# Wooden wind-up walking robot kit

## Who it's for
Our brand sells craft kits online to adults and children from 8 up, often as gifts. Buyers want to build a wooden robot with a head and arms in one sitting, wind it by a knob and watch it walk. Most refunds on kits like this are for toys that never walked, or that broke in the post or at the first winding.

## What it must do
- Walk by itself on a smooth table, at least 300 mm on a full wind.
- Stay upright on a level table, walking or stopped anywhere in its stride.
- Walk at the first try, whatever the builder's skill.
- Go together by hand, without glue, screws or tools.
- Take no harm when the knob is turned too far or backward.
- Let us replace a faulty working part by post, without taking back the kit.

## Limits
- Built size: at most 95 mm wide, 65 mm deep and 135 mm tall, with everything that sticks out.
- Mass when built: under 60 g.
- Packing: our posting box, 220 x 160 x 45 mm inside.
- Use: indoors, dry.

## Safety
- Toy rules of EN 71-1, for ages 8 and up.
- The knob stands a 90 N pull away from the body.

## Business
- 50,000 kits a year.
- Sells at about €20; the packed kit may cost us €4.50.
- Processes and suppliers are open.

**Design reasoning**

**What has to arrive working**

Two needs pull apart. The buyer wants to build the robot, and the brand wants it to walk at the first try. If the buyer built the gear train from wood, every bearing would depend on how well a tab was pressed home. So I split the product: a finished clockwork walker with knob and feet, and a wooden shell that the buyer presses together round it. The walker can be tried before packing, and a bad one is replaced by post.

The box is 45 mm deep inside. Lying on its front, the walker takes 34 mm at the worst position of its feet. Two sheets of 2 mm wood add 4, so 38 in all. The 24 wooden pieces have outer rectangles of about 310 cm² together, and two sheets of 210 x 150 mm give 630.

**A tall box on a short stride**

The toy is about 120 mm tall on feet 30 mm long. A leg on one crank with a guide pin is the simplest walker, but its sole swings as it steps and would rock a shell this tall. I hang each leg on two eccentrics, one above the other on two cam shafts that turn together. The sole then stays level and moves on a circle 4 mm across. The upper eye is 0.4 mm higher than wide, so the two shafts can't bind.

The legs run half a turn apart, so each foot in turn carries everything. The feet stand 10 mm either side of the middle, so each has two bars that reach past it: 4 mm for the right foot's front bar, 8 mm for the other three. The knob, about 1 g at 44 mm, and the shaft, 1.4 g at 18 mm, shift the centre of mass of a 46 g toy by only some 1.5 mm. It stays over the standing foot. Front to back, that foot reaches at least 15 mm ahead of the winding shaft and 10 behind, and the centre of mass lies within 3 mm of it.

Lifting the body takes at most weight times throw: 0.45 N x 2 mm = 0.9 N mm at the cam shafts, or 1.2 at the 60 g limit, plus friction.

**Spring, slip and pace**

A flat spiral spring of hard strip, 0.15 x 5 mm and about 517 mm long, lies in a ring 14.4 mm across. Wound solid it is strained 0.7 %, which gives 290 N mm² x 2 x 0.007 / 0.15 = 27 N mm. The main gear drives both cam shafts at 50:10, so they get 5.4 N mm when wound. I expect the toy to stall when the spring is down to 9, which leaves 1.8 there.

The spring loses 3.5 N mm a turn, so it drives for about five turns. That is 25 turns of the cams at two steps of 4 mm, or 200 mm. The brief asks for 300. That takes half as much strip again and a ring about 17.4 mm across. With its 1 mm wall it would reach 9.7 mm from the shaft, where the case's inside ends at 8.3, so the whole case would grow. Half as much strip again gives 7.5 x 5 x 8 = 300 mm, with nothing to spare. The model that follows still has the short spring in the small case, and its cam shafts, 9 mm from the winding shaft, stand where the wider ring would go. I won't release it until case and cam shafts make room for at least that much strip, and a sample has walked the 300 mm.

For overwinding, a hard stop would put all of the user's strength into the strip. Instead the spring's outer hook sits in one of five notches in the ring. Wound solid, the spring draws the hook out and it slips on to the next notch. I estimate 27 to 38 N mm for that, depending on friction. The strip would fold at about 1,600 MPa x 5 x 0.15² / 4 = 45. Turned backward, a ramp on the core lifts the inner hook out, and it catches again at the next winding. A click with two springy arms slips in the main gear while winding and drives it while unwinding. So a knob turned backward drives the gears too, with the hand's full strength.

Left alone, the spring would run off in a moment. Two more gear pairs, 32:8 and 24:8, bring the total to 1:60 and drive a star wheel, against which a small zinc anchor rattles. Its inertia sets the pace. At full wind the intermediate gear gets at most 27 / 20 = 1.35 N mm and the star wheel 27 / 60 = 0.45, less friction.

The €4.50 settles how this is made. Brass wheels on steel arbors with bushes are out. The gears are moulded, the two fast ones in acetal in one piece with their pivots, and they run in plain greased holes in the ABS case with 0.08 mm of play. Their teeth are of module 0.3, and the wheels' are long, so that they still mesh when that play is taken up. Apart from the spring, only the winding shaft and the two identical cam shafts are steel, and they are headed from wire. The winding shaft is hardened. The cam shafts stay soft, because their ends are riveted over the acetal eccentrics. The feet are black ABS, moulded with their legs.

**The pull on the knob**

The knob has to stand clear of the shell, so that fingers can get round it. The shell reaches 36 mm from the middle, at the pegs that carry the arms. The knob's inner face is at 39.5 and its end at 50, so the toy is 86 mm wide.

The 90 N pull goes from the knob into a straight knurl, 1.95 mm over its crests in a 1.68 mm bore, gripped over 9 mm. That is 90 / (π x 1.7 x 9) = 1.9 MPa along the seat. A 3.6 mm collar on the shaft passes it to the main gear, whose hub bears on a raised pad in the case with about 11 MPa. The case then leans on three edges of the shell. Balancing the pull between them gives about 49 N on the base, 24 on the motor cradle and 17 on the rear ledge. The cradle's edge is the smallest: 24 / (1.2 x 2) = 10 MPa.

**Wood round the walker**

All the wood is one 2 mm basswood plywood, cut by laser. In the densest plywood that I'd accept it weighs 30 g. At 3 mm that would be 45, and with 16 g of walker the toy would pass 60 g. One sheet thickness also serves the price. The laser needs no tool for each shape and holds the fit that replaces glue: closed slots are 0.1 mm shorter than their tabs and 0.05 narrower than the sheet. Bays in base, ledges and arm bar, and a window in the head, take out wood that does no work.

The shell rests on two ribs of the motor case. When the toy is lifted, the walker hangs by a lip on the cradle in front and by a hook on the rear ledge, with 0.1 mm of play at each. So wood and walker lock together without a screw.

The ornaments pay their way where they can. The front ledge and the cradle end in the tabs that carry the chest gears, and one gear shape serves as both eyes and both shoulder gears. Straight arms would reach 40 mm ahead of the shaft and use nearly all of the 65 mm depth. Bent at the elbow they reach 32.

**Building it**

At the factory, wheels and shafts go into the open gear case, then click, partition and spring, and the spring case snaps on. Legs, eccentrics and knob follow. There is no wiring, and nothing is bought in but raw material.

The buyer lowers the base over the walker, the shaft passing through a slit, and presses in the side walls. The cradle slides under the lip, the front ledge goes in above it, and the rear ledge slides under the hook. Then come arm bar, chest, back and deck, then the head, the gears and the arms. To change a walker, the shell comes apart in reverse. The walker itself is riveted and isn't repaired.

**Against the brief**

- Walk of 300 mm: missed, about 200.
- Upright on a level table: met when stopped, by the sums above; to be tested when walking. On a 10 degree slope it can topple sideways if it stops with the right foot at the very top.
- Walks at the first try: to be tested, on every walker before packing, under a shell's weight.
- No glue, screws or tools: none is drawn, but assembly by a child's hands isn't shown. How the grip varies with the sheet's real thickness and in dry indoor air is to be tested. A sheet 0.05 mm thinner loses it across the slot, so the slots must be cut to each batch.
- Overwinding: to be tested, since the slip depends on friction.
- Backward turning: open. Nothing limits the hand's force on the gears, so the click must be made to give way above 38 N mm, before a tooth breaks.
- Faulty part by post: met, as a whole walker, if the pressed joints grip again afterwards, which is to be tried.
- Size: met, 86 x 55 x 120 mm of 95 x 65 x 135.
- Mass: met, about 40 g, and 46 in a denser plywood.
- Box: met, 38 of 45 mm for walker and wood, with the insert in the space that is left. How the packed box stands a drop is to be tested.
- 90 N pull and EN 71-1: to be tested, the knob's grip first. It holds by friction alone and acetal creeps, so the shaft may need a groove that locks it.
- €4.50 at 50,000 kits a year: not costed. Moulds, labour and packing must be priced before release. One sheet thickness, shared pieces, plain bearings and moulded pivots serve it.

The slender pieces are still a weakness. I estimate that the toy bears only about 12 N sideways at the knob, 9 at the head, 5 at a hand and 2 at the tip of a foot's bar. A firm hand or a fall can exceed that, so the shaft and the feet's bars must get thicker, and neck and arms wider. Packing the wood flat protects head and hands in the post. The walker is packed whole, and loose in the box its 16 g would land on the knob or the feet's bars: a shock of 20 times its weight is already 3 N. So an insert of folded cardboard, not in the model yet, has to hold it by its motor case alone. The two sheets leave 41 mm of the box's depth, and the case is 25 mm deep between its flat front and back, so the insert has 8 mm of folded board on each. The feet reach at most 4.7 mm past those faces and stay 3.3 mm clear. The front pad sits between the case's rib and lip, and two flaps hold the case's sides behind the legs. Nothing bears on the knob or the feet's bars.

design.py (build123d, millimetres) builds the pieces and their assembly, and ends with product, the parts list, where each made piece names the folder of its shop programs. Its other words: bodies: what moves as one, the first standing still; joins: how the copies of a body hold; joints: a tree, each at 0 in the pose drawn; loops: pins that close a linkage; couples: gears, screws, belts and cables; followers: pushed along until they touch; springs: their two ends; order: each copy with the way it comes from, and how far; show: about six seconds of the product at work; along: threaded on before the wire is fixed; pushed: stays until it is moved on; bends: pressed aside as the other moves; yearly: how many are made in a year; spec: the ratings, loads, sizes and flows of such a product; drives: what moves each axis; balances: it walks, flies, swims or balances; tolerances: datums, sizes and fits that matter, by piece. Part 1 of 2:

FILE: design.py
"""Wooden wind-up robot: a pressed-together plywood shell on a clockwork walker."""

from math import acos, cos, degrees, dist, hypot, pi, radians, sin, tan

from build123d import *


def polar(radius, angle, centre=(0, 0)):
    return (centre[0] + radius * cos(radians(angle)), centre[1] + radius * sin(radians(angle)))


# ---------------------------------------------------------------- plywood shell
PLY = 2.0
GRIP = 0.1  # each slot is this much shorter than its tab, and half as much narrower
TAB = 8.0
PEG_PROUD, PEG_R = 2.5, 2.5  # rounded end of a tab that carries a gear or an arm

BASE_Z = 12.0  # top of the base above the floor
BASE_W, BASE_D, BASE_R = 63.0, 46.0, 3.5
SLIT_W = 2.5  # lets the winding shaft through the base
CASE_PLAY = 0.2  # of the motor in base, cradle and rear ledge
LEG_ROOM = 1.1  # between the moving legs and the wood

BODY_W, BODY_D, BODY_H = 50.0, 42.0, 58.0
INNER_X, INNER_Y = BODY_W / 2 - PLY, BODY_D / 2 - PLY
WALL_X = INNER_X + PLY / 2
EDGE_TAB, EDGE_TAB_PROUD, EDGE_TAB_R = 7.5, 0.8, 0.5
EDGE_TAB_HEIGHTS = [foot + EDGE_TAB / 2 for foot in (4.5, 37.0)]
END_TAB_Y, END_TAB_PROUD, END_TAB_R = 11.0, 2.0, 1.2
ARCH_W, ARCH_H = 4.5, 10.5
TOP_SLOT_W, TOP_SLOT_DEPTH = 5.0, 7.0
DECK_LIP = 0.5

LEDGE_W, LEDGE_R = 64.0, 1.5
HALVING = INNER_Y / 2  # depth of the slots that cross ledge and wall
BAY_W, BAY_D, BAY_R = 39.0, 14.0, 3.0  # bays between the walls lighten base, ledges and arm bar
BASE_BAY, BASE_BAY_X, BASE_BAY_Y = 8.0, 15.0, 11.5
REAR_LEDGE_H = 21.5  # heights of the plates' middles above the base
UPPER_GEAR = (-6.5, 29.5)
LOWER_GEAR = (12.5, 13.0)
CRADLE_EAR, CRADLE_EAR_D = 5.0, 4.5
CRADLE_D = 5.0
CRADLE_TAB = 14.0  # ends flush in the chest, behind the lower gear

CHEST_GEAR_D, EYE_GEAR_D = 19.5, 17.5
NOTCHES, NOTCH_R, NOTCH_DEPTH, TOOTH_R = 12, 1.1, 1.3, 0.5

SHOULDER_H = 44.5
SHOULDER_X = 29.5  # the bar's shoulder, against which gear and arm are pressed
BAR_H, BAR_HALVING, BAR_BAY_D = 12.0, 4.0, 7.0
SHOULDER_D, ELBOW_D, HAND_D, LINK_W = 14.5, 10.5, 14.5, 6.0
UPPER_ARM, UPPER_ARM_RISE = 15.0, 30.0
FOREARM, FOREARM_RISE = 18.0, 50.0
JAW_R, JAW_RISE, JAW_OPEN, JAW_BLEND = 2.5, 40.0, 100.0, 0.5

DECK_Z = BASE_Z + BODY_H + PLY  # top of the deck; the head's heights count from here
NECK_W, NECK_H = 10.0, 8.5
NECK_TAB_L = 2 * PLY
HEAD_W, HEAD_D, HEAD_H = 29.0, 18.0, 20.0  # the box between face and rear plate
HEAD_TOP = NECK_H + HEAD_H
FACE_W, FACE_H, FACE_GAP = 35.5, 22.0, 6.0
EYE_X, EYE_H = HEAD_W / 2 - PLY / 2, 15.5
EAR_TOP, EAR_ROOT, EAR_TIP, EAR_L = 23.0, 9.0, 6.0, 5.0
CAP_D = 15.0
CORE_RIM = 3.5  # round the window that lightens the head
ANTENNA_FOOT, ANTENNA_HEEL = 12.0, 1.0
ANTENNA_BALL, ANTENNA_BALL_D = (3.5, 13.0), 8.5  # from the middle of the cap's top
ANTENNA_BACK, ANTENNA_WAIST, ANTENNA_THROAT = (0.5, 12.0), (2.5, 5.5), (4.5, 10.0)
ANTENNA_BLEND = 1.5

# ---------------------------------------------------------------- clockwork
# Its pieces are drawn with X along the robot's y, Y upward and Z along the shafts (the robot's x).
WIND_Z = 19.0
SHAFT_D, SHAFT_END = 2.0, -48.0
KNOB_D, KNOB_L, KNOB_R, KNOB_END = 9.0, 10.5, 0.8, -50.0
KNOB_NECK_D, KNOB_NECK_L = 5.0, 3.0
FLUTES, FLUTE_R, FLUTE_DEPTH = 24, 1.5, 0.1  # the knob's shallow grip
KNOB_SEAT_L = 9.0  # the end of its bore, which grips the shaft's knurl
KNURL_D, KNURL_PITCH = 1.95, 0.5  # DIN 82 RAA, over its crests: it passes the bores of main gear and gear case on its way in
SPIGOT_D, SPIGOT_L = KNURL_D - KNURL_PITCH / 2, 10.0  # the shaft's reduced end, on which the knurl is raised

DRAFT = 0.6
PLAY = 0.2  # on the diameter of a leg's eye or a clearance hole
PIVOT_PLAY = 0.08  # on the diameter of each bearing of the gear train
PIVOT_BAND, WIRE_HOLE_BAND = [-0.035, 0.035], [-0.05, 0.02]  # to which the moulds hold those bearings
END_PLAY = 0.15  # at each end of a shaft
PRESS = 0.02  # of an eccentric on its flat, and of the knob on its spigot before the knurl is raised
LEAD_IN = 0.3

# The wheels' long teeth keep a contact ratio over 1.15 with all the bearings' play taken up, and over 1 with 0.06 more.
MODULE, PRESSURE_ANGLE, SHIFT, BACKLASH = 0.3, 20.0, 0.3, 0.07
PINION_ADDENDUM, WHEEL_ADDENDUM, DEDENDUM = 0.9, 1.15, 1.35  # in modules
MAIN_TEETH, CAM_PINION, CAM_TEETH, MID_PINION, MID_TEETH, ESCAPE_PINION = 50, 10, 32, 8, 24, 8
CAM_WAY, MID_WAY, ESCAPE_WAY, PALLET_WAY = 230.0, 130.0, 90.0, 114.0  # from each shaft to the next
PALLET_SPAN = 4.1
CAM_AT = polar(MODULE * (MAIN_TEETH + CAM_PINION) / 2, CAM_WAY)
MID_AT = polar(MODULE * (CAM_TEETH + MID_PINION) / 2, MID_WAY, CAM_AT)
ESCAPE_AT = polar(MODULE * (MID_TEETH + ESCAPE_PINION) / 2, ESCAPE_WAY, MID_AT)
PALLET_AT = polar(PALLET_SPAN, PALLET_WAY, ESCAPE_AT)
UPPER_CAM_AT = (CAM_AT[0], -CAM_AT[1])

CASE_FRONT, CASE_REAR, CASE_BOTTOM, CASE_TOP = -15.5, 9.5, -13.6, 11.2  # from the winding shaft
CASE_HALF, CASE_FLOOR, CASE_SIDE, CASE_R, FLOOR_R = 8.3, 1.4, 1.2, 3.0, 0.4
PARTITION_T = 1.2
PAD_FOOT_D, PAD_D, PAD_H = 9.0, 5.0, 1.4  # takes a pull on the knob
CASE_L, CASE_H = CASE_REAR - CASE_FRONT, CASE_TOP - CASE_BOTTOM
CASE_MID = ((CASE_FRONT + CASE_REAR) / 2, (CASE_BOTTOM + CASE_TOP) / 2)
FLOOR = CASE_HALF - CASE_FLOOR  # inner face of each half's floor
SPRING_ROOM = 5.4
SPRING_RIM = FLOOR - SPRING_ROOM
GEAR_RIM = SPRING_RIM - PARTITION_T
DOWEL_INSET, DOWEL_D, DOWEL_L, DOWEL_BOSS_D, DOWEL_PLAY = 2.5, 1.8, 3.5, 3.8, 0.08
DOWELS = [(CASE_REAR - DOWEL_INSET, CASE_TOP - DOWEL_INSET), (CASE_FRONT + DOWEL_INSET, CASE_BOTTOM + DOWEL_INSET)]
SNAP_W, SNAP_BARB, SNAP_GAP, SNAP_FLEX, SNAP_LEAN, SNAP_TAPER = 3.0, 0.6, 0.1, 0.7, 0.08, 3.0
SNAP_T = 1.0  # at its tip
SNAP_ROOM = SNAP_W / 2 + 2 * SNAP_GAP
CATCH_Z = -FLOOR - END_PLAY
SNAPS = [((-7.0, CASE_TOP), 0), ((1.0, CASE_TOP), 0), ((-3.5, CASE_BOTTOM), 180)]

# The shell rests on two ribs of the case. Lifted, the motor hangs by a lip on the cradle and by a hook on the rear ledge;
# base and ledge bear edgewise on its front, back and sides, so that a push on the knob or a foot can't tilt it.
RIB_PROUD, RIB_T, LAND_H = 1.5, 1.2, 1.2
LIP_PROUD, HANGER_T, HANGER_R, HANGER_PLAY = 2.0, 1.5, 0.3, 0.1
RIB_TOP = BASE_Z - PLY - WIND_Z
RIB_Y = RIB_TOP - RIB_T / 2
LIP_FRONT = CASE_FRONT - LIP_PROUD
LIP_Y = BASE_Z + LOWER_GEAR[1] + PLY / 2 + HANGER_PLAY - WIND_Z
HOOK_Y = BASE_Z + REAR_LEDGE_H + PLY / 2 + HANGER_PLAY - WIND_Z
HOOK_THROAT = 5.2  # behind the winding shaft

SHOULDERS = (-FLOOR + END_PLAY, GEAR_RIM - END_PLAY)  # between which the gears run
WHEEL_T, LAYER_GAP = 1.0, 0.5
MID_WHEEL_Z = -6.3
CAM_WHEEL_Z = MID_WHEEL_Z + WHEEL_T + LAYER_GAP
CAM_PINION_Z = CAM_WHEEL_Z + WHEEL_T  # both cam pinions' teeth begin below the main gear
MAIN_WHEEL_Z = CAM_PINION_Z + LAYER_GAP
PIVOT_D, PIVOT_L, ARBOR_D = 1.2, 1.4, 1.7
PIVOT_TIP = SPRING_RIM + LEAD_IN
FUNNEL = 0.4  # in the partition, gathers the tip of each pivot
MAIN_T, MAIN_WEB, MAIN_HUB_D = 2.6, 0.9, 4.2
COLLAR_D, COLLAR_T, KEY_AF, KEY_L, KEY_PLAY = 3.6, 0.7, 2.2, 1.4, 0.1
COLLAR_Z = MAIN_WHEEL_Z + MAIN_WEB + END_PLAY
KEY_Z = COLLAR_Z + COLLAR_T
CLICK_Z, CLICK_T, CLICK_HUB_D = COLLAR_Z, 1.5, 5.6
CLICK_ARM_R, CLICK_ARM_T, CLICK_ARC, CLICK_SPOKE = 4.5, 0.8, 110.0, 1.8
FINGER_LAG, FINGER_TIP, FINGER_BACK = 0.3, 3.0, 22.0  # degrees behind the ratchet's face
RATCHET_TEETH, RATCHET_TIP_R, RATCHET_ROOT_R, FINGER_LAP = 12, 5.3, 5.75, 0.35

STAR_TEETH, STAR_TIP_R, STAR_ROOT_R, STAR_LAND = 8, 2.9, 1.6, 0.15
# A tooth meets each nib's face at about 45 degrees to its path, so the pallet starts from rest at any friction under 0.5.
NIB_CIRCLE, NIB_R, NIB_WEDGE, NIB_BACK = 2.5, 0.1, 42.0, 1.2
ENTRY_AT, ENTRY_FACE, ENTRY_L = -29.0, -85.0, 1.6  # degrees round the star, slope and length of the face
EXIT_AT, EXIT_FACE, EXIT_L = 34.0, -5.0, 1.3
PALLET_BELLY, PALLET_BACK = (-0.6, 0), [(-0.6, -2.8), (1.2, -0.8), (1.2, 0.8), (-0.3, 2.4)]
FLY_D, FLY_T = 5.0, 2.8
PALLET_Z = CAM_WHEEL_Z - 2 * END_PLAY
PALLET_SWING = [-17.0, 31.0]  # until a nib bottoms between two teeth

# The spring has a hook at each end. Wound solid, it draws the outer one from its notch, which slips on to the next at 27 to 38 N mm.
# Turned backward, the core's ramp lifts the inner one, which catches again at the next winding.
STRIP_T, STRIP_W, STRIP_STRAIN = 0.15, 5.0, 0.007  # the strain when wound solid
HALF_COILS, OPEN_R, COIL_GAP = 33, 2.9, 0.02  # the first half coil swings out from the core to OPEN_R
CURL_R, INNER_CURL, OUTER_CURL = 0.7, 105.0, 120.0  # over 4 thicknesses inside, which the hard strip bears
CORE_R, CORE_GAP, CORE_RAMP, CORE_LAND = 2.1, 38.0, 70.0, 0.25  # the click's sleeve, on which the spring winds
RING_R, RING_T = 7.2, 1.0
RING_H = SPRING_ROOM - END_PLAY
SLIP_NOTCHES, SLIP_WAY, SLIP_DEPTH, SLIP_RAMP, SLIP_UNDERCUT, SLIP_R = 5, 37.0, 1.15, 20.0, 4.0, 0.4
HOOK_LEAD = 3.6  # degrees from its notch's nose to the root of the outer hook
EYE_R, TAIL_R = CORE_R + COIL_GAP + STRIP_T / 2, RING_R - COIL_GAP - STRIP_T / 2
NOSE_AT = (0, CURL_R - EYE_R)
SPRING_X = FLOOR - SPRING_ROOM / 2
WIND_TURNS = 6.5  # from run down until the outer hook slips

THROW, ECCENTRIC_D, FLANGE_LIP, FLANGE_T = 2.0, 7.2, 1.0, 1.0
ECCENTRIC_WALL = 1.0  # round its cored pocket
CAM_SHAFT_D, CAM_HUB_D = 1.5, 3.7
CAM_FLAT = 0.45  # from the axis; on opposite sides at the two ends, which sets the legs half a turn apart
CAM_KEY_D, CAM_KEY_AF, CAM_KEY_PRESS = 2.3, 1.6, 0.06  # upset on the shaft: it clocks the gear, and its end stops it
CAM_BORE_PLAY, CAM_MOUTH_TAPER = 0.02, 30.0
CAM_KEY = (-FLOOR + 2 * END_PLAY, CAM_WHEEL_Z)
CAM_HUB_Z = -6.2  # the hubs end clear of the floor, with room for the gate's stub
CAM_TOP = GEAR_RIM - 2 * END_PLAY
RIVET_D, RIVET_H = 2.4, 0.4  # the shaft's ends, spun over the eccentrics
LEG_X, LEG_T, LEG_RIM, LEG_WAIST = CASE_HALF + END_PLAY, 2.0, 1.5, 4.4
EYE_RELIEF = 0.4  # the upper eye is this much higher than wide, so that the two cam shafts can't bind
BUSH_L = LEG_T + END_PLAY
CAM_END = LEG_X + BUSH_L + FLANGE_T
CAM_TURN = -120.0
STEP = polar(THROW, CAM_TURN)
EYE_Z, UPPER_EYE_Z = [WIND_Z + at[1] + STEP[1] for at in (CAM_AT, UPPER_CAM_AT)]  # above the sole

FOOT_X, FOOT_W, FOOT_R = 10.0, 14.0, 7.0
TOE = 12.0  # ahead of the leg
HEEL = 18.0
SOLE_T, SHOE_H, WELT, SHOE_R, SHOE_TAPER = 1.8, 4.0, 1.5, 1.0, 4.0
SHOE_BLEND = 0.6
SHOE_WALL = 1.2
BAR_W, BAR_END_R, SOLE_EDGE = 2.0, 0.8, 0.4
SHORT_REACH = 4.0  # of the right foot's front bar past the middle
LONG_REACH = 8.0  # of the other three, so that either foot alone carries the toy


def mesh_turn(turn, teeth, way, mate_teeth):
    """The turn of a gear that lies in the direction way from one that is turned by turn."""
    return (way + 180 + 180 / mate_teeth + (way - turn) * teeth / mate_teeth) % (360 / mate_teeth)


MAIN_TURN = mesh_turn(CAM_TURN, CAM_PINION, CAM_WAY - 180, MAIN_TEETH)
UPPER_CAM_TURN = mesh_turn(MAIN_TURN, MAIN_TEETH, -CAM_WAY, CAM_PINION)
MID_TURN = mesh_turn(CAM_TURN, CAM_TEETH, MID_WAY, MID_PINION)
ESCAPE_TURN = mesh_turn(MID_TURN, MID_TEETH, ESCAPE_WAY, ESCAPE_PINION)
WINDER_TURN = SLIP_WAY + HOOK_LEAD


# ---------------------------------------------------------------- features of the plywood pieces
def span(x0, x1, y0, y1, mode=Mode.ADD):
    """A rectangle between two pairs of edges."""
    with Locations(((x0 + x1) / 2, (y0 + y1) / 2)):
        Rectangle(abs(x1 - x0), abs(y1 - y0), mode=mode)


def circles(places):
    """A circle for each (centre, diameter)."""
    for at, diameter in places:
        with Locations(at):
            Circle(diameter / 2)


def slot(length, rotation=0):
    """The slot for a tab of that length."""
    Rectangle(length - GRIP, PLY - GRIP / 2, rotation=rotation, mode=Mode.SUBTRACT)


def tab(width, length, radius, way):
    """A tab that stands on an edge and points the given way, with rounded corners."""
    with BuildSketch() as outline:
        Rectangle(length, width, align=(Align.MIN, Align.CENTER))
        if radius:
            fillet(outline.vertices().group_by(Axis.X)[-1], radius)
    return outline.sketch.rotate(Axis.Z, way)


def halving(depth, way):
    """A slot that runs in from an edge, for a plate that crosses this one."""
    return tab(PLY - GRIP, depth, 0, way)


def peg(layers, way):
    """A tab that passes through so many layers and shows its rounded end."""
    return tab(TAB, layers * PLY + PEG_PROUD, PEG_R, way)


# ---------------------------------------------------------------- plywood pieces
def make_base():
    leg_reach = ECCENTRIC_D / 2 + PLAY / 2 + LEG_RIM + THROW + LEG_ROOM
    half, front = CASE_HALF + CASE_PLAY / 2, LIP_FRONT - CASE_PLAY / 2
    with BuildPart() as base:
        with BuildSketch():
            RectangleRounded(BASE_W, BASE_D, BASE_R)
            with GridLocations(2 * WALL_X, 2 * END_TAB_Y, 2, 2):
                slot(TAB, 90)
            span(-half, half, front, CASE_REAR + CASE_PLAY / 2, Mode.SUBTRACT)  # window for the motor
            span(-BAY_W / 2, BAY_W / 2, front, CAM_AT[0] + leg_reach, Mode.SUBTRACT)  # room for the legs
            span(-BASE_W / 2, 0, -SLIT_W / 2, SLIT_W / 2, Mode.SUBTRACT)
            with Locations((-BASE_BAY_X, BASE_BAY_Y), (BASE_BAY_X, BASE_BAY_Y)):
                RectangleRounded(BASE_BAY, BASE_BAY, BAY_R, mode=Mode.SUBTRACT)
        extrude(amount=PLY)
    return base.part


def make_side_wall():
    edge_tab = [tab(EDGE_TAB, PLY + EDGE_TAB_PROUD, EDGE_TAB_R, way) for way in (0, 180)]
    top_tab, foot_tab = tab(TAB, PLY + END_TAB_PROUD, END_TAB_R, 90), tab(TAB, PLY, EDGE_TAB_R, -90)
    seat = SHOULDER_H - BAR_H / 2 + BAR_HALVING
    mouth = BODY_H - TOP_SLOT_DEPTH
    with BuildPart() as wall:
        with BuildSketch():
            span(-INNER_Y, INNER_Y, 0, BODY_H)
            for y, outline in zip((INNER_Y, -INNER_Y), edge_tab):
                with Locations(*[(y, h) for h in EDGE_TAB_HEIGHTS]):
                    add(outline)
            with Locations((-END_TAB_Y, BODY_H), (END_TAB_Y, BODY_H)):
                add(top_tab)
            with Locations((-END_TAB_Y, 0), (END_TAB_Y, 0)):
                add(foot_tab)
            SlotOverall(2 * ARCH_H, ARCH_W, rotation=90, mode=Mode.SUBTRACT)
            with Locations((0, BODY_H)):
                SlotCenterToCenter(2 * TOP_SLOT_DEPTH, TOP_SLOT_W, rotation=90, mode=Mode.SUBTRACT)
            with Locations((0, mouth)):  # seat of the arm bar
                add(halving(mouth - seat, -90), mode=Mode.SUBTRACT)
            with Locations((-INNER_Y, UPPER_GEAR[1])):
                add(halving(HALVING, 0), mode=Mode.SUBTRACT)
            with Locations((INNER_Y, REAR_LEDGE_H)):
                add(halving(HALVING, 180), mode=Mode.SUBTRACT)
            span(-INNER_Y, -INNER_Y + CRADLE_EAR_D, LOWER_GEAR[1] - PLY / 2, LOWER_GEAR[1] + PLY / 2 + GRIP, Mode.SUBTRACT)
        extrude(amount=PLY)
    return wall.part


def panel_sketch():
    with BuildSketch() as panel:
        span(-BODY_W / 2, BODY_W / 2, 0, BODY_H)
        with Locations(*[(x, h) for x in (-WALL_X, WALL_X) for h in EDGE_TAB_HEIGHTS]):
            Rectangle(PLY, EDGE_TAB - GRIP, mode=Mode.SUBTRACT)
    return panel.sketch


def make_chest():
    with BuildPart() as chest:
        with BuildSketch():
            add(panel_sketch())
            with Locations(UPPER_GEAR):
                slot(TAB)
            with Locations(LOWER_GEAR):
                slot(CRADLE_TAB)
        extrude(amount=PLY)
    return chest.part


def make_back():
    with BuildPart() as back:
        extrude(panel_sketch(), amount=PLY)
    return back.part


def make_deck():
    with BuildPart() as deck:
        with BuildSketch():
            Rectangle(BODY_W + 2 * DECK_LIP, BODY_D + 2 * DECK_LIP)
            with GridLocations(2 * WALL_X + DECK_LIP, 2 * END_TAB_Y, 2, 2):
                Rectangle(PLY + DECK_LIP, TAB - GRIP, mode=Mode.SUBTRACT)
            slot(TAB)  # for the neck
        extrude(amount=PLY)
    return deck.part


def ledge_sketch():
    """From the body's middle (y = 0) to the panel at -y."""
    with BuildSketch() as ledge:
        with Locations((0, -INNER_Y / 2)):
            RectangleRounded(LEDGE_W, INNER_Y, LEDGE_R)
        with Locations((-WALL_X, 0), (WALL_X, 0)):
            add(halving(INNER_Y - HALVING, -90), mode=Mode.SUBTRACT)
    return ledge.sketch


def make_front_ledge():
    with BuildPart() as ledge:
        with BuildSketch():
            add(ledge_sketch())
            add(tab(BAY_W, BAY_D, BAY_R, -90), mode=Mode.SUBTRACT)
            with Locations((UPPER_GEAR[0], -INNER_Y)):
                add(peg(2, -90))
        extrude(amount=PLY)
    return ledge.part


def make_rear_ledge():
    with BuildPart() as ledge:
        with BuildSketch() as outline:
            add(ledge_sketch())
            add(tab(BAY_W, BAY_R, BAY_R / 2, -90), mode=Mode.SUBTRACT)
            half = CASE_HALF + CASE_PLAY / 2
            span(-half, half, 0, -HOOK_THROAT - CASE_PLAY / 2, Mode.SUBTRACT)  # fork under the motor's hook
            chamfer([v for v in outline.vertices() if abs(abs(v.X) - half) < GRIP and abs(v.Y + BAY_R) < GRIP], LEAD_IN)
        extrude(amount=PLY)
    return ledge.part


def make_motor_cradle():
    with BuildPart() as cradle:
        with BuildSketch() as outline:
            span(-BODY_W / 2, BODY_W / 2 + CRADLE_EAR, -INNER_Y, -INNER_Y + CRADLE_EAR_D)
            span(-INNER_X, INNER_X, -INNER_Y, -INNER_Y + CRADLE_D)
            span(-CASE_HALF - CASE_PLAY / 2, CASE_HALF + CASE_PLAY / 2, CASE_FRONT - CASE_PLAY / 2, 0, Mode.SUBTRACT)  # fork under the motor's lip
            chamfer(outline.vertices().group_by(Axis.Y)[-1], LEAD_IN)
            with Locations((LOWER_GEAR[0], -INNER_Y)):
                add(tab(CRADLE_TAB, PLY, EDGE_TAB_R, -90))
                add(peg(2, -90))
        extrude(amount=PLY)
    return cradle.part


def make_arm_bar():
    with BuildPart() as bar:
        with BuildSketch():
            Rectangle(2 * SHOULDER_X, BAR_H)
            for side, way in ((1, 0), (-1, 180)):
                with Locations((side * SHOULDER_X, 0)):
                    add(peg(2, way))
            with Locations((-WALL_X, -BAR_H / 2), (WALL_X, -BAR_H / 2)):
                add(halving(BAR_HALVING, 90), mode=Mode.SUBTRACT)
            with Locations((0, -BAR_H / 2)):
                add(tab(BAY_W, BAR_BAY_D, BAY_R, 90), mode=Mode.SUBTRACT)
        extrude(amount=PLY)
    return bar.part


def make_arm():
    elbow = polar(UPPER_ARM, 180 - UPPER_ARM_RISE)
    hand = polar(FOREARM, 180 - FOREARM_RISE, elbow)
    jaws = [polar(HAND_D, 180 - JAW_RISE + side * JAW_OPEN / 2, hand) for side in (-1, 1)]
    with BuildPart() as arm:
        with BuildSketch() as outline:
            circles([((0, 0), SHOULDER_D), (elbow, ELBOW_D), (hand, HAND_D)])
            for start, length, rise in (((0, 0), UPPER_ARM, UPPER_ARM_RISE), (elbow, FOREARM, FOREARM_RISE)):
                with Locations(start):
                    add(tab(LINK_W, length, 0, 180 - rise))
            with Locations(hand):
                Circle(JAW_R, mode=Mode.SUBTRACT)
            Polygon(hand, *jaws, align=None, mode=Mode.SUBTRACT)
            fillet(outline.vertices().sort_by_distance((*hand, 0))[:2], JAW_BLEND)
            slot(TAB, 90)
        extrude(amount=PLY)
    return arm.part


def ornament_sketch(diameter):
    with BuildSketch() as gear:
        Circle(diameter / 2)
        with PolarLocations(diameter / 2 + NOTCH_R - NOTCH_DEPTH, NOTCHES, 180 / NOTCHES):
            Circle(NOTCH_R, mode=Mode.SUBTRACT)
        fillet([v for v in gear.vertices() if abs(v.Y) > TOOTH_R and hypot(v.X, v.Y) > diameter / 2 - GRIP], TOOTH_R)
        slot(TAB)
    return gear.sketch


def make_chest_gear():
    with BuildPart() as gear:
        extrude(ornament_sketch(CHEST_GEAR_D), amount=PLY)
    return gear.part


def make_small_gear():
    with BuildPart() as gear:
        extrude(ornament_sketch(EYE_GEAR_D), amount=PLY)
    return gear.part


def make_head_core():
    """Neck, ears and antenna in one plate."""
    inner, outer, foot = HEAD_W / 2 - PLY, HEAD_W / 2, ANTENNA_FOOT / 2
    ear = [(inner, EAR_TOP - EAR_ROOT), (outer, EAR_TOP - EAR_ROOT), (outer + EAR_L, EAR_TOP - EAR_TIP), (outer + EAR_L, EAR_TOP), (inner, EAR_TOP)]
    with BuildPart() as core:
        with BuildSketch() as outline:
            span(-inner, inner, NECK_H, HEAD_TOP)
            span(-NECK_W / 2, NECK_W / 2, 0, NECK_H)
            add(tab(TAB, NECK_TAB_L, EDGE_TAB_R, -90))
            Polygon(*ear, align=None)
            Polygon(*[(-x, y) for x, y in reversed(ear)], align=None)
            with Locations((0, HEAD_TOP + PLY)):
                Polygon((-foot, -PLY), (foot, -PLY), (foot, ANTENNA_HEEL), ANTENNA_WAIST, ANTENNA_THROAT, ANTENNA_BACK, (-foot, ANTENNA_HEEL), align=None)
                with Locations(ANTENNA_BALL):
                    Circle(ANTENNA_BALL_D / 2)
            stem = [v for v in outline.vertices() if ANTENNA_HEEL + GRIP < v.Y - HEAD_TOP - PLY < ANTENNA_BALL[1] - GRIP]
            fillet(stem, ANTENNA_BLEND)
            with Locations((0, NECK_H + HEAD_H / 2)):
                RectangleRounded(2 * (inner - CORE_RIM), HEAD_H - 2 * CORE_RIM, BAY_R, mode=Mode.SUBTRACT)
        extrude(amount=PLY)
    return core.part


def make_head_side():
    with BuildPart() as side:
        with BuildSketch():
            span(-HEAD_D / 2, HEAD_D / 2, NECK_H, HEAD_TOP)
            with Locations((-HEAD_D / 2, EYE_H)):
                add(peg(2, 180))
            with Locations((HEAD_D / 2, EYE_H)):
                add(tab(TAB, PLY + EDGE_TAB_PROUD, EDGE_TAB_R, 0))
            with Locations((0, EAR_TOP - EAR_ROOT / 2)):
                slot(EAR_ROOT, 90)
        extrude(amount=PLY)
    return side.part


def make_head_plate():
    with BuildPart() as plate:
        with BuildSketch():
            span(-FACE_W / 2, FACE_W / 2, FACE_GAP, FACE_GAP + FACE_H)
            with Locations((-EYE_X, EYE_H), (EYE_X, EYE_H)):
                slot(TAB, 90)
        extrude(amount=PLY)
    return plate.part


def make_cap():
    with BuildPart() as cap:
        with BuildSketch():
            Rectangle(HEAD_W, CAP_D)
            slot(ANTENNA_FOOT)
        extrude(amount=PLY)
    return cap.part


# ---------------------------------------------------------------- features of the clockwork
def level(z):
    return Plane.XY.offset(z)


def involute(angle):
    return tan(angle) - angle


def gear_sketch(teeth, shift):
    """An involute spur gear with a tooth on +X. Pinions are shifted outward, wheels inward."""
    pressure = radians(PRESSURE_ANGLE)
    pitch, addendum = MODULE * teeth / 2, PINION_ADDENDUM if shift > 0 else WHEEL_ADDENDUM
    base, root, tip = pitch * cos(pressure), pitch + MODULE * (shift - DEDENDUM), pitch + MODULE * (shift + addendum)
    thickness = MODULE * (pi / 2 + 2 * shift * tan(pressure)) - BACKLASH / 2
    start = max(base, root)
    radii = (start, start + 0.4 * (tip - start), tip)
    halves = [degrees(thickness / (2 * pitch) + involute(pressure) - involute(acos(base / r))) for r in radii]
    with BuildSketch() as tooth:
        with BuildLine():
            for side in (-1, 1):
                flank = [polar(r, side * half) for r, half in zip(radii, halves)]
                Line((0, 0), flank[0])
                ThreePointArc(*flank)
            Line(polar(tip, -halves[-1]), polar(tip, halves[-1]))
        make_face()
    with BuildSketch() as gear:
        Circle(root)
        with PolarLocations(0, teeth):
            add(tooth.sketch)
    return gear.sketch


def toothed(teeth, shift, z0, z1):
    """Adds a ring of teeth between two levels."""
    extrude(level(z0) * gear_sketch(teeth, shift), amount=z1 - z0, dir=(0, 0, 1))


def turned(*outline, mode=Mode.ADD):
    """Adds a round body about Z from its outline of (radius, z)."""
    with BuildSketch(Plane.XZ) as half:
        Polygon((0, outline[0][1]), *outline, (0, outline[-1][1]), align=None)
    revolve(half.sketch, Axis.Z, mode=mode)


def tapered(sketch, z0, z1, angle=DRAFT):
    """The sketch drawn from level z0 to z1, with draft."""
    way = (0, 0, 1 if z1 > z0 else -1)
    with BuildPart() as block:
        extrude(level(z0) * sketch, amount=abs(z1 - z0), dir=way)
        draft(block.faces().filter_by(Axis.Z, reverse=True), Plane((0, 0, z0), z_dir=way), angle)
    return block.part


def drafted(radius, length):
    """The radius at the far end of a drafted shank."""
    return radius - abs(length) * tan(radians(DRAFT))


def arbor(parting):
    """The shaft of a small wheel: thickest at the mould's parting, with a pointed pivot at each end. Its upper shoulder is a cone, under the partition's funnel."""
    low, high = SHOULDERS
    pivot, top = PIVOT_D / 2, drafted(ARBOR_D / 2, high - parting)
    neck = high + FUNNEL
    turned((pivot - LEAD_IN / 2, low - PIVOT_L), (pivot, low - PIVOT_L + LEAD_IN), (pivot, low), (drafted(ARBOR_D / 2, parting - low), low), (ARBOR_D / 2, parting),
           (top, neck - top + pivot), (pivot, neck), (pivot, SPRING_RIM), (pivot - LEAD_IN, PIVOT_TIP))


def lead_ins(holes, z, way, size):
    """Chamfers the mouths of holes (centre, diameter) that begin at level z and run that way along Z."""
    for at, diameter in holes:
        with Locations(Plane((*at, z), z_dir=(0, 0, way))):
            Cone(diameter / 2 + size, diameter / 2, size, align=(Align.CENTER, Align.CENTER, Align.MIN), mode=Mode.SUBTRACT)


def cam_key_sketch(less=0.0):
    """Round, with two flats."""
    with BuildSketch() as key:
        Circle((CAM_KEY_D - less) / 2)
        Rectangle(CAM_KEY_AF - less, 2 * CAM_KEY_D, mode=Mode.INTERSECT)
    return key.sketch


def cam_end_sketch(less=0.0):
    """Round, with one flat toward +X."""
    with BuildSketch() as end:
        Circle((CAM_SHAFT_D - less) / 2)
        span(CAM_FLAT - less / 2, CAM_SHAFT_D, -CAM_SHAFT_D, CAM_SHAFT_D, Mode.SUBTRACT)
    return end.sketch


def cam_bore(turn):
    """Cuts a gear's seat on a cam shaft: the thick hub grips the key, and the thin pinion only slides over the wire."""
    bore = (CAM_SHAFT_D + CAM_BORE_PLAY) / 2
    turned((bore, CAM_HUB_Z), (bore, CAM_TOP), mode=Mode.SUBTRACT)
    extrude(level(CAM_HUB_Z) * cam_key_sketch(CAM_KEY_PRESS).rotate(Axis.Z, turn), amount=CAM_KEY[1] - CAM_HUB_Z, dir=(0, 0, 1), mode=Mode.SUBTRACT)
    mouth = cam_key_sketch(CAM_KEY_PRESS - LEAD_IN).rotate(Axis.Z, turn)
    add(tapered(mouth, CAM_HUB_Z, CAM_HUB_Z + LEAD_IN, CAM_MOUTH_TAPER), mode=Mode.SUBTRACT)


def snap_places():
    """At each snap, on the case's outer face, with +Y outward."""
    return [Location((*at, 0), (0, 0, turn)) for at, turn in SNAPS]


def case_sketch(inset=0.0):
    with BuildSketch() as outline:
        with Locations(CASE_MID):
            RectangleRounded(CASE_L - 2 * inset, CASE_H - 2 * inset, CASE_R - inset)
    return outline.sketch


def outer_sketch(lugs=False):
    """The case's outline with its ribs, lip and hook; with lugs, the wall steps out round each snap arm."""
    with BuildSketch() as outline:
        add(case_sketch())
        span(LIP_FRONT - RIB_PROUD, CASE_REAR + RIB_PROUD, RIB_TOP - RIB_T, RIB_TOP)
        span(LIP_FRONT, CASE_FRONT, RIB_TOP, RIB_TOP + LAND_H)  # bears on the front of the base's window
        span(LIP_FRONT, CASE_FRONT + CASE_SIDE, LIP_Y, LIP_Y + HANGER_T)
        span(HOOK_THROAT - HANGER_T, HOOK_THROAT, CASE_TOP, HOOK_Y + HANGER_T)
        span(HOOK_THROAT, CASE_REAR, HOOK_Y, HOOK_Y + HANGER_T)
        tips = [(LIP_FRONT, LIP_Y), (CASE_REAR, HOOK_Y), (LIP_FRONT, RIB_TOP + LAND_H)]
        chamfer([v for v in outline.vertices() if min(dist((v.X, v.Y), tip) for tip in tips) < GRIP], LEAD_IN)
        roots = [(CASE_FRONT, LIP_Y), (HOOK_THROAT, HOOK_Y), (HOOK_THROAT, CASE_TOP), (HOOK_THROAT - HANGER_T, CASE_TOP)]
        fillet([v for v in outline.vertices() if min(dist((v.X, v.Y), root) for root in roots) < GRIP], HANGER_R)
        if lugs:
            with Locations(*snap_places()):
                Rectangle(2 * (SNAP_ROOM + CASE_SIDE), 2 * (2 * SNAP_GAP + CASE_SIDE))
    return outline.sketch


def room_sketch():
    """The inside of a case half at its rim, less the corners that hold the dowels."""
    with BuildSketch() as room:
        add(case_sketch(CASE_SIDE))
        with Locations(*DOWELS):
            Circle(DOWEL_BOSS_D / 2, mode=Mode.SUBTRACT)
        fillet([v for v in room.vertices() if min(dist((v.X, v.Y), at) for at in DOWELS) < DOWEL_BOSS_D / 2 + GRIP], CASE_SIDE / 2)
    return room.sketch


def case_room(rim, floor):
    """The inside of a case half, rounded at its floor."""
    with BuildPart() as room:
        add(tapered(room_sketch(), rim, floor))
        fillet(room.edges().filter_by_position(Axis.Z, floor - END_PLAY, floor + END_PLAY), FLOOR_R)
    return room.part


def gear_room():
    with BuildSketch() as channel:
        span(-SNAP_ROOM, SNAP_ROOM, -2 * CASE_SIDE, 2 * SNAP_GAP)
    channel = tapered(channel.sketch, GEAR_RIM, -FLOOR)
    with BuildPart() as room:
        add(case_room(GEAR_RIM, -FLOOR))
        with Locations(*snap_places()):
            add(channel)
        turned((PAD_FOOT_D / 2, -FLOOR), (PAD_D / 2, PAD_H - FLOOR), mode=Mode.SUBTRACT)
    return room.part


def spring_room():
    return case_room(SPRING_RIM, FLOOR)


def dowel_holes():
    """A round hole and a short slot that points to it."""
    with BuildSketch() as holes:
        circles([(DOWELS[0], DOWEL_D + DOWEL_PLAY)])
        with Locations(DOWELS[1]):
            SlotCenterToCenter(PLAY, DOWEL_D + DOWEL_PLAY, rotation=Vector(DOWELS[0][0] - DOWELS[1][0], DOWELS[0][1] - DOWELS[1][1]).get_angle(Vector(1, 0)))
    return holes.sketch


SHAFT_HOLES = [((0, 0), SHAFT_D + PIVOT_PLAY), (CAM_AT, CAM_SHAFT_D + PIVOT_PLAY), (UPPER_CAM_AT, CAM_SHAFT_D + PIVOT_PLAY)]
PIVOT_HOLES = [(at, PIVOT_D + PIVOT_PLAY) for at in (MID_AT, ESCAPE_AT, PALLET_AT)]
PASS_HOLES = [((0, 0), 2 * (CORE_R + PLAY)), (CAM_AT, CAM_SHAFT_D + 2 * PLAY), (UPPER_CAM_AT, CAM_SHAFT_D + 2 * PLAY)]


def make_gear_case():
    with BuildPart() as case:
        add(tapered(outer_sketch(lugs=True), GEAR_RIM, -CASE_HALF))
        add(gear_room(), mode=Mode.SUBTRACT)
        with BuildSketch(level(-CASE_HALF)):
            circles(SHAFT_HOLES + PIVOT_HOLES)
        extrude(amount=CASE_FLOOR + PAD_H, mode=Mode.SUBTRACT)
        lead_ins(SHAFT_HOLES[:1], PAD_H - FLOOR, -1, LEAD_IN)
        lead_ins(SHAFT_HOLES[1:], -FLOOR, -1, LEAD_IN / 2)
        lead_ins(PIVOT_HOLES, -FLOOR, -1, LEAD_IN / 3)
        with BuildSketch(level(-CASE_HALF)):
            with Locations(*snap_places()):  # windows in which the barbs catch
                span(-SNAP_ROOM, SNAP_ROOM, -SNAP_T - SNAP_FLEX, 2 * SNAP_T)
        extrude(amount=CASE_FLOOR, mode=Mode.SUBTRACT)
        with BuildSketch(level(-CASE_HALF)):  # cores out the corners under the dowels
            circles([(at, DOWEL_D) for at in DOWELS])
        extrude(amount=FLOOR, taper=DRAFT, mode=Mode.SUBTRACT)
        with Locations(*[(*at, GEAR_RIM) for at in DOWELS]):  # they pilot the partition before it reaches the pivots
            Cylinder(DOWEL_D / 2, DOWEL_L, align=(Align.CENTER, Align.CENTER, Align.MIN))
        chamfer(case.edges().group_by(Axis.Z)[-1], LEAD_IN)
    return case.part


def spring_well():
    """The room for the mainspring, with the notches in which its outer hook catches."""
    foot = polar(SLIP_DEPTH, SLIP_UNDERCUT, (RING_R, 0))
    with BuildSketch() as notch:
        Polygon((0, 0), polar(RING_R, -SLIP_RAMP), (foot[0], foot[1] - CURL_R), foot, (RING_R, 0), align=None)
    with BuildSketch() as well:
        Circle(RING_R)
        with PolarLocations(0, SLIP_NOTCHES, SLIP_WAY):
            add(notch.sketch)
        noses = [polar(RING_R, SLIP_WAY + k * 360 / SLIP_NOTCHES) for k in range(SLIP_NOTCHES)]
        fillet([v for v in well.vertices() if min(dist((v.X, v.Y), nose) for nose in noses) < GRIP], SLIP_R)
    return well.sketch


def ring_sketch():
    """The outside of the wall round the mainspring, which swells behind each notch."""
    with BuildSketch() as ring:
        Circle(RING_R + RING_T)
        with PolarLocations(RING_R - SLIP_DEPTH, SLIP_NOTCHES, SLIP_WAY - SLIP_RAMP / 5):
            Circle(2 * SLIP_DEPTH + RING_T)
        add(case_sketch(CASE_SIDE + END_PLAY), mode=Mode.INTERSECT)
    return ring.sketch


def make_partition():
    top = SPRING_RIM + RING_H
    with BuildPart() as partition:
        with BuildSketch(level(GEAR_RIM)):
            add(outer_sketch())
            with Locations(*snap_places()):
                span(-SNAP_ROOM, SNAP_ROOM, -SNAP_T - SNAP_FLEX, SNAP_T, Mode.SUBTRACT)
            add(dowel_holes(), mode=Mode.SUBTRACT)
        extrude(amount=PARTITION_T)
        add(tapered(ring_sketch(), SPRING_RIM, top))
        add(tapered(spring_well(), SPRING_RIM, top, -DRAFT), mode=Mode.SUBTRACT)
        lead_ins([((0, 0), 2 * RING_R)], top, -1, FUNNEL)
        with BuildSketch(level(GEAR_RIM)):
            circles(PASS_HOLES + PIVOT_HOLES)
        extrude(amount=top - GEAR_RIM, mode=Mode.SUBTRACT)
        lead_ins(PIVOT_HOLES, GEAR_RIM, 1, FUNNEL)
    return partition.part


def snap_arm():
    """An arm that carries on from the spring case's wall, with its barb toward +Y."""
    hook = [(-CASE_SIDE, SPRING_RIM), (-SNAP_T, -CASE_HALF), (0, -CASE_HALF), (SNAP_BARB, CATCH_Z - SNAP_GAP), (SNAP_BARB, CATCH_Z), (SNAP_LEAN, CATCH_Z), (0, SPRING_RIM)]
    with BuildSketch() as root:
        Rectangle(SNAP_W, 4 * SNAP_T)
    with BuildPart() as arm:
        with BuildSketch(Plane.YZ):
            Polygon(*hook, align=None)
        extrude(amount=SNAP_W, both=True)
        add(tapered(root.sketch, SPRING_RIM, -CASE_HALF, SNAP_TAPER), mode=Mode.INTERSECT)
    return arm.part


def make_spring_case():
    with BuildPart() as case:
        add(tapered(outer_sketch(), SPRING_RIM, CASE_HALF))
        add(spring_room(), mode=Mode.SUBTRACT)
        with BuildSketch(level(FLOOR)):
            circles(SHAFT_HOLES)
        extrude(amount=CASE_FLOOR, mode=Mode.SUBTRACT)
        lead_ins(SHAFT_HOLES, FLOOR, 1, LEAD_IN)
        extrude(level(SPRING_RIM) * dowel_holes(), amount=CASE_HALF - SPRING_RIM, dir=(0, 0, 1), mode=Mode.SUBTRACT)
        arm = snap_arm()
        with Locations(*snap_places()):
            add(arm)
    return case.part


def make_winding_shaft():
    r, end = SHAFT_D / 2, CASE_HALF + LEAD_IN
    spigot, step = SPIGOT_D / 2, SHAFT_END + SPIGOT_L
    with BuildPart() as shaft:
        turned((spigot - LEAD_IN, SHAFT_END), (spigot, SHAFT_END + LEAD_IN), (spigot, step), (r, step + LEAD_IN),
               (r, COLLAR_Z), (COLLAR_D / 2, COLLAR_Z), (COLLAR_D / 2, KEY_Z), (r, KEY_Z), (r, end - LEAD_IN), (r - LEAD_IN, end))
        with BuildSketch(level(KEY_Z)):
            Rectangle(KEY_AF, KEY_AF)
        extrude(amount=KEY_L)
    return shaft.part


def knob_bore():
    seat, way_in, mouth = (SPIGOT_D - PRESS) / 2, (SHAFT_D + PLAY) / 2, KNOB_END + KNOB_L + KNOB_NECK_L
    step = SHAFT_END + KNOB_SEAT_L
    with BuildPart() as bore:
        turned((seat, SHAFT_END), (seat, step), (drafted(way_in, mouth - step), step + LEAD_IN), (way_in, mouth - LEAD_IN), (way_in + LEAD_IN, mouth))
    return bore.part


def make_knob():
    r, inner = KNOB_D / 2, KNOB_END + KNOB_L
    with BuildPart() as knob:
        turned((drafted(r, KNOB_L), KNOB_END), (r, inner - KNOB_R), (r - KNOB_R, inner))
        fillet(knob.edges().group_by(Axis.Z)[0], KNOB_R)
        with BuildPart(mode=Mode.PRIVATE) as flute:
            with Locations(Location((r + FLUTE_R - FLUTE_DEPTH, 0, inner - KNOB_R), (0, DRAFT, 0))):
                Cylinder(FLUTE_R, 2 * KNOB_L)
        with PolarLocations(0, FLUTES):
            add(flute.part, mode=Mode.SUBTRACT)
        turned((KNOB_NECK_D / 2, inner), (drafted(KNOB_NECK_D / 2, KNOB_NECK_L), inner + KNOB_NECK_L))
        add(knob_bore(), mode=Mode.SUBTRACT)
    return knob.part


def coil_crossings():
    """Where the spring crosses the X axis."""
    step = (TAIL_R - OPEN_R) / (HALF_COILS - 1)
    return [EYE_R, *[OPEN_R + k * step for k in range(HALF_COILS)]]


def spring_path():
    """The strip's middle line: the inner hook, a quarter turn that hugs the core, a spiral of half coils wound clockwise, and the outer hook."""
    radii = coil_crossings()
    with BuildLine() as path:
        CenterArc(NOSE_AT, CURL_R, 270 + INNER_CURL, -INNER_CURL)
        CenterArc((0, 0), EYE_R, 270, -90)
        for k, (start, end) in enumerate(zip(radii, radii[1:])):
            CenterArc(((-1) ** k * (end - start) / 2, 0), (start + end) / 2, 180 * (k + 1), -180)
        CenterArc((TAIL_R + CURL_R, 0), CURL_R, 180, OUTER_CURL)
    return path.wire()


def make_mainspring():
    path = spring_path()
    with BuildPart() as spring:
        with BuildSketch(Plane(path @ 0, x_dir=(0, 0, 1), z_dir=path % 0)):
            Rectangle(STRIP_W, STRIP_T)
        sweep(path=path)
    return spring.part


def ratchet_sketch():
    """The room inside the main gear's ring of ratchet teeth."""
    step = 360 / RATCHET_TEETH
    angles = [WINDER_TURN - MAIN_TURN + k * step for k in range(RATCHET_TEETH)]
    with BuildSketch() as ratchet:
        Polygon(*[polar(r, a) for a in angles for r in (RATCHET_TIP_R, RATCHET_ROOT_R)], align=None)
    return ratchet.sketch


def make_main_gear():
    bore, hub_end = (SHAFT_D + PIVOT_PLAY) / 2, SHOULDERS[0] + PAD_H
    with BuildPart() as gear:
        toothed(MAIN_TEETH, -SHIFT, MAIN_WHEEL_Z, MAIN_WHEEL_Z + MAIN_T)
        extrude(level(MAIN_WHEEL_Z + MAIN_WEB) * ratchet_sketch(), amount=MAIN_T - MAIN_WEB, mode=Mode.SUBTRACT)
        turned((drafted(MAIN_HUB_D / 2, MAIN_WHEEL_Z - hub_end), hub_end), (MAIN_HUB_D / 2, MAIN_WHEEL_Z))
        turned((bore, hub_end), (bore, MAIN_WHEEL_Z + MAIN_WEB), mode=Mode.SUBTRACT)
    return gear.part


def core_sketch():
    """A sleeve that is open on one side: a round nose for the spring's inner hook, and a ramp that faces it."""
    nose, toe = CORE_R + NOSE_AT[1], (SHAFT_D + PIVOT_PLAY) / 2 + CORE_LAND
    foot = CORE_GAP - 90
    crest = foot + CORE_RAMP
    with BuildSketch() as core:
        with BuildLine():
            CenterArc((0, 0), CORE_R, crest, 270 - crest)
            CenterArc(NOSE_AT, nose, 270, 180)
            Polyline(polar(nose, 90, NOSE_AT), polar(SHAFT_D / 4, foot), polar(toe, foot))
            ThreePointArc(polar(toe, foot), polar((toe + CORE_R + CORE_LAND) / 2, (foot + crest) / 2), polar(CORE_R, crest))
        make_face()
    return core.sketch


def spring_core():
    """Its end is pointed, to enter the spring's eye."""
    end = FLOOR - END_PLAY
    with BuildPart() as core:
        add(tapered(core_sketch(), SPRING_RIM, end))
        turned((CORE_R + LEAD_IN, SPRING_RIM), (CORE_R + LEAD_IN, end - 2 * LEAD_IN), (CORE_R - LEAD_IN, end), mode=Mode.INTERSECT)
    return core.part


def make_click():
    """Two springy arms, whose fingers push the main gear clockwise and slip the other way; its hub goes on as the spring's core."""
    inner, outer = CLICK_ARM_R - CLICK_ARM_T / 2, CLICK_ARM_R + CLICK_ARM_T / 2
    lag, back, finger = FINGER_LAG, FINGER_BACK, RATCHET_TIP_R + FINGER_LAP
    bore, end = (SHAFT_D + PIVOT_PLAY) / 2, FLOOR - END_PLAY
    with BuildSketch() as arm:
        with BuildLine():
            Polyline(polar(inner, lag), polar(finger, lag), polar(finger - GRIP, FINGER_TIP), polar(outer, back))
            CenterArc((0, 0), outer, back, CLICK_ARC - back)
            Line(polar(outer, CLICK_ARC), polar(inner, CLICK_ARC))
            CenterArc((0, 0), inner, CLICK_ARC, lag - CLICK_ARC)
        make_face()
        add(tab(CLICK_SPOKE, outer, CLICK_SPOKE / 4, CLICK_ARC))
    with BuildPart() as click:
        turned((CLICK_HUB_D / 2, CLICK_Z), (CLICK_HUB_D / 2, SHOULDERS[1]), (CORE_R, SHOULDERS[1]), (CORE_R, SPRING_RIM))
        with BuildSketch(level(CLICK_Z)):
            with PolarLocations(0, 2):
                add(arm.sketch)
        extrude(amount=CLICK_T)
        add(spring_core())
        turned((COLLAR_D / 2 + KEY_PLAY, CLICK_Z), (COLLAR_D / 2 + KEY_PLAY, KEY_Z), (bore, KEY_Z), (bore, end), mode=Mode.SUBTRACT)
        with BuildSketch(level(KEY_Z)):
            Rectangle(KEY_AF + KEY_PLAY, KEY_AF + KEY_PLAY)
        extrude(amount=KEY_L + KEY_PLAY, mode=Mode.SUBTRACT)
        chamfer(click.edges().filter_by(GeomType.LINE).filter_by_position(Axis.Z, KEY_Z - KEY_PLAY, KEY_Z + KEY_PLAY).filter_by(Plane.XY), LEAD_IN / 2)
    return click.part

def cam_shaft_blank(end):
    """The wire with its key, and a flat at each end, which runs out in a shoulder for the eccentric."""
    with BuildPart() as shaft:
        Cylinder(CAM_SHAFT_D / 2, 2 * LEG_X)
        extrude(level(CAM_KEY[0]) * cam_key_sketch(), amount=CAM_KEY[1] - CAM_KEY[0], dir=(0, 0, 1))
        for side in (-1, 1):
            extrude(level(side * LEG_X) * cam_end_sketch().rotate(Axis.Z, 90 + side * 90), amount=end - LEG_X, dir=(0, 0, side))
    return shaft.part


def make_cam_shaft():
    with BuildPart() as shaft:
        add(cam_shaft_blank(CAM_END))
        for side in (-1, 1):
            turned((RIVET_D / 2, side * CAM_END), (RIVET_D / 2, side * (CAM_END + RIVET_H / 2)), (RIVET_D / 2 - RIVET_H, side * (CAM_END + RIVET_H)))
    return shaft.part


def make_cam_gear():
    with BuildPart() as gear:
        toothed(CAM_TEETH, -SHIFT, CAM_WHEEL_Z, CAM_PINION_Z)
        toothed(CAM_PINION, SHIFT, CAM_PINION_Z, CAM_TOP)
        turned((drafted(CAM_HUB_D / 2, CAM_WHEEL_Z - CAM_HUB_Z), CAM_HUB_Z), (CAM_HUB_D / 2, CAM_WHEEL_Z))
        cam_bore(0)
    return gear.part


def make_cam_pinion():
    """Its key is turned against its teeth, so that both cam shafts stand alike when they mesh with the main gear."""
    with BuildPart() as pinion:
        toothed(CAM_PINION, SHIFT, CAM_PINION_Z, CAM_TOP)
        turned((drafted(CAM_HUB_D / 2, CAM_PINION_Z - CAM_HUB_Z), CAM_HUB_Z), (CAM_HUB_D / 2, CAM_PINION_Z))
        cam_bore(CAM_TURN - UPPER_CAM_TURN)
    return pinion.part


def make_intermediate_gear():
    with BuildPart() as gear:
        arbor(MID_WHEEL_Z)
        toothed(MID_TEETH, -SHIFT, MID_WHEEL_Z, MID_WHEEL_Z + WHEEL_T)
        toothed(MID_PINION, SHIFT, MID_WHEEL_Z + WHEEL_T, MAIN_WHEEL_Z - 2 * END_PLAY)
    return gear.part


def make_escape_wheel():
    step = 360 / STAR_TEETH
    tip, root = degrees(STAR_LAND / 2 / STAR_TIP_R), degrees(STAR_LAND / 2 / STAR_ROOT_R)
    tooth = [(STAR_TIP_R, -tip), (STAR_TIP_R, tip), (STAR_ROOT_R, step / 2 - root), (STAR_ROOT_R, step / 2 + root)]
    with BuildPart() as wheel:
        arbor(CAM_WHEEL_Z + WHEEL_T)
        toothed(ESCAPE_PINION, SHIFT, SHOULDERS[0], CAM_WHEEL_Z)
        with BuildSketch(level(CAM_WHEEL_Z)):
            Polygon(*[polar(r, PALLET_WAY - ESCAPE_TURN + k * step + a) for k in range(STAR_TEETH) for r, a in tooth], align=None)
        extrude(amount=WHEEL_T)
    return wheel.part


def make_pallet():
    """An anchor whose nibs span a tooth and a half of the star wheel, which lies at -X; its fly weight sets the pace."""
    entry, exit_ = [polar(NIB_CIRCLE, at, (-PALLET_SPAN, 0)) for at in (ENTRY_AT, EXIT_AT)]
    with BuildPart() as pallet:
        arbor(MAIN_WHEEL_Z)
        with BuildSketch(level(PALLET_Z)) as anchor:
            Polygon(entry, polar(ENTRY_L, ENTRY_FACE, entry), *PALLET_BACK, polar(NIB_BACK, EXIT_FACE + NIB_WEDGE, exit_),
                    exit_, polar(EXIT_L, EXIT_FACE, exit_), PALLET_BELLY, polar(NIB_BACK, ENTRY_FACE + NIB_WEDGE, entry), align=None)
            fillet(anchor.vertices(), NIB_R)
        extrude(amount=MAIN_WHEEL_Z - PALLET_Z)
        turned((FLY_D / 2, MAIN_WHEEL_Z), (drafted(FLY_D / 2, FLY_T), MAIN_WHEEL_Z + FLY_T))
    return pallet.part


def make_eccentric():
    with BuildPart() as eccentric:
        with Locations((THROW, 0)):
            Cylinder(ECCENTRIC_D / 2, BUSH_L, align=(Align.CENTER, Align.CENTER, Align.MIN))
        chamfer(eccentric.edges().group_by(Axis.Z)[0], LEAD_IN)
        with BuildSketch(level(BUSH_L)):
            with Locations((THROW, 0)):
                Circle(ECCENTRIC_D / 2 + FLANGE_LIP)
        extrude(amount=FLANGE_T)
        extrude(cam_end_sketch(PRESS), amount=BUSH_L + FLANGE_T, dir=(0, 0, 1), mode=Mode.SUBTRACT)
        with BuildSketch() as pocket:
            circles([((THROW, 0), ECCENTRIC_D - 2 * ECCENTRIC_WALL)])
            Circle(CAM_SHAFT_D / 2 + ECCENTRIC_WALL, mode=Mode.SUBTRACT)
            fillet([v for v in pocket.vertices() if abs(v.Y) > GRIP], ECCENTRIC_WALL / 2)
        extrude(amount=BUSH_L, mode=Mode.SUBTRACT)
    return eccentric.part


def shoe_sketch(inset, inner):
    """The left foot seen from above, inset from the sole's edge, with round outer corners."""
    with BuildSketch() as shoe:
        span(inner, FOOT_X + FOOT_W - inset, inset - TOE, HEEL - inset)
        fillet(shoe.vertices().group_by(Axis.X)[-1], FOOT_R - inset)
    return shoe.sketch


def shoe():
    with BuildPart() as upper:
        add(tapered(shoe_sketch(WELT, FOOT_X), SOLE_T, SHOE_H, SHOE_TAPER))
        fillet(upper.edges().group_by(Axis.Z)[-1].sort_by(Axis.X)[1:], SHOE_R)
    return upper.part


def shoe_hollow():
    with BuildPart() as hollow:
        add(tapered(shoe_sketch(WELT + SHOE_WALL, FOOT_X + SHOE_WALL), 0, SHOE_H - SHOE_WALL, SHOE_TAPER))
        fillet(hollow.edges().group_by(Axis.Z)[-1], SOLE_EDGE)
    return hollow.part


def leg_with_foot(front_reach):
    """Drawn on the left; the origin lies between the feet, under the eyes. An eccentric in each eye keeps the sole level."""
    eye = (ECCENTRIC_D + PLAY) / 2
    with BuildPart() as leg:
        with BuildSketch():
            add(shoe_sketch(0, FOOT_X))
            for y, reach in ((BAR_W / 2 - TOE, front_reach), (HEEL - BAR_W / 2, LONG_REACH)):
                with Locations((FOOT_X, y)):
                    add(tab(BAR_W, FOOT_X + reach, BAR_END_R, 180))
        extrude(amount=SOLE_T)
        fillet([e for e in leg.edges().group_by(Axis.Z)[-1] if abs(e.center().X - FOOT_X) > GRIP], SOLE_EDGE)
        upper = shoe()
        add(upper)
        welt = [e.center() for e in upper.edges().group_by(Axis.Z)[0].sort_by(Axis.X)[1:]]
        fillet([leg.edges().sort_by_distance(at)[0] for at in welt], SHOE_BLEND)
        add(shoe_hollow(), mode=Mode.SUBTRACT)
        with BuildSketch(Plane.YZ.offset(LEG_X)) as blade:
            span(-eye - LEG_RIM, eye + LEG_RIM, 0, EYE_Z)
            span(-LEG_WAIST / 2, LEG_WAIST / 2, EYE_Z, UPPER_EYE_Z)
            for radius, mode in ((eye + LEG_RIM, Mode.ADD), (eye, Mode.SUBTRACT)):
                with Locations((0, EYE_Z)):
                    Circle(radius, mode=mode)
                with Locations((0, UPPER_EYE_Z)):
                    SlotCenterToCenter(EYE_RELIEF, 2 * radius, rotation=90, mode=mode)
            fillet([v for v in blade.vertices() if abs(abs(v.X) - LEG_WAIST / 2) < GRIP], LEG_RIM)
        extrude(amount=LEG_T)
    return leg.part


def make_left_leg():
    return leg_with_foot(LONG_REACH)


def make_right_leg():
    with BuildPart() as leg:
        add(leg_with_foot(SHORT_REACH))
        mirror(about=Plane.YZ, mode=Mode.REPLACE)
    return leg.part


# ---------------------------------------------------------------- places
def flat(z, turn=0):
    """A level plate whose middle is at that height."""
    return Location((0, 0, z - PLY / 2), (0, 0, turn))


def facing(x, y, z, turn=0):
    """An upright plate that looks forward, its middle plane at y."""
    return Plane((x, y + PLY / 2, z), x_dir=(1, 0, 0), z_dir=(0, -1, 0)).location * Rot(0, 0, turn)


def sideways(x, z, turn=0):
    """An upright plate that looks to the side, its middle plane at x."""
    return Plane((x - PLY / 2, 0, z), x_dir=(0, 1, 0), z_dir=(1, 0, 0)).location * Rot(0, 0, turn)


def axis_point(at, x=0.0):
    return [x, at[0], WIND_Z + at[1]]


def on_shaft(at=(0, 0), turn=0.0, x=0.0):
    return Plane(axis_point(at, x), x_dir=(0, 1, 0), z_dir=(1, 0, 0)).location * Rot(0, 0, turn)


def outboard(at, side):
    """Beside the case, with Z outward and X toward the eye of that side's leg."""
    return Plane(axis_point(at, side * LEG_X), x_dir=(0, *polar(-side, CAM_TURN)), z_dir=(side, 0, 0)).location


def eye_point(at, side):
    return axis_point(polar(-side * THROW, CAM_TURN, at), side * (LEG_X + LEG_T / 2))


SIDES = (-1, 1)  # right, left
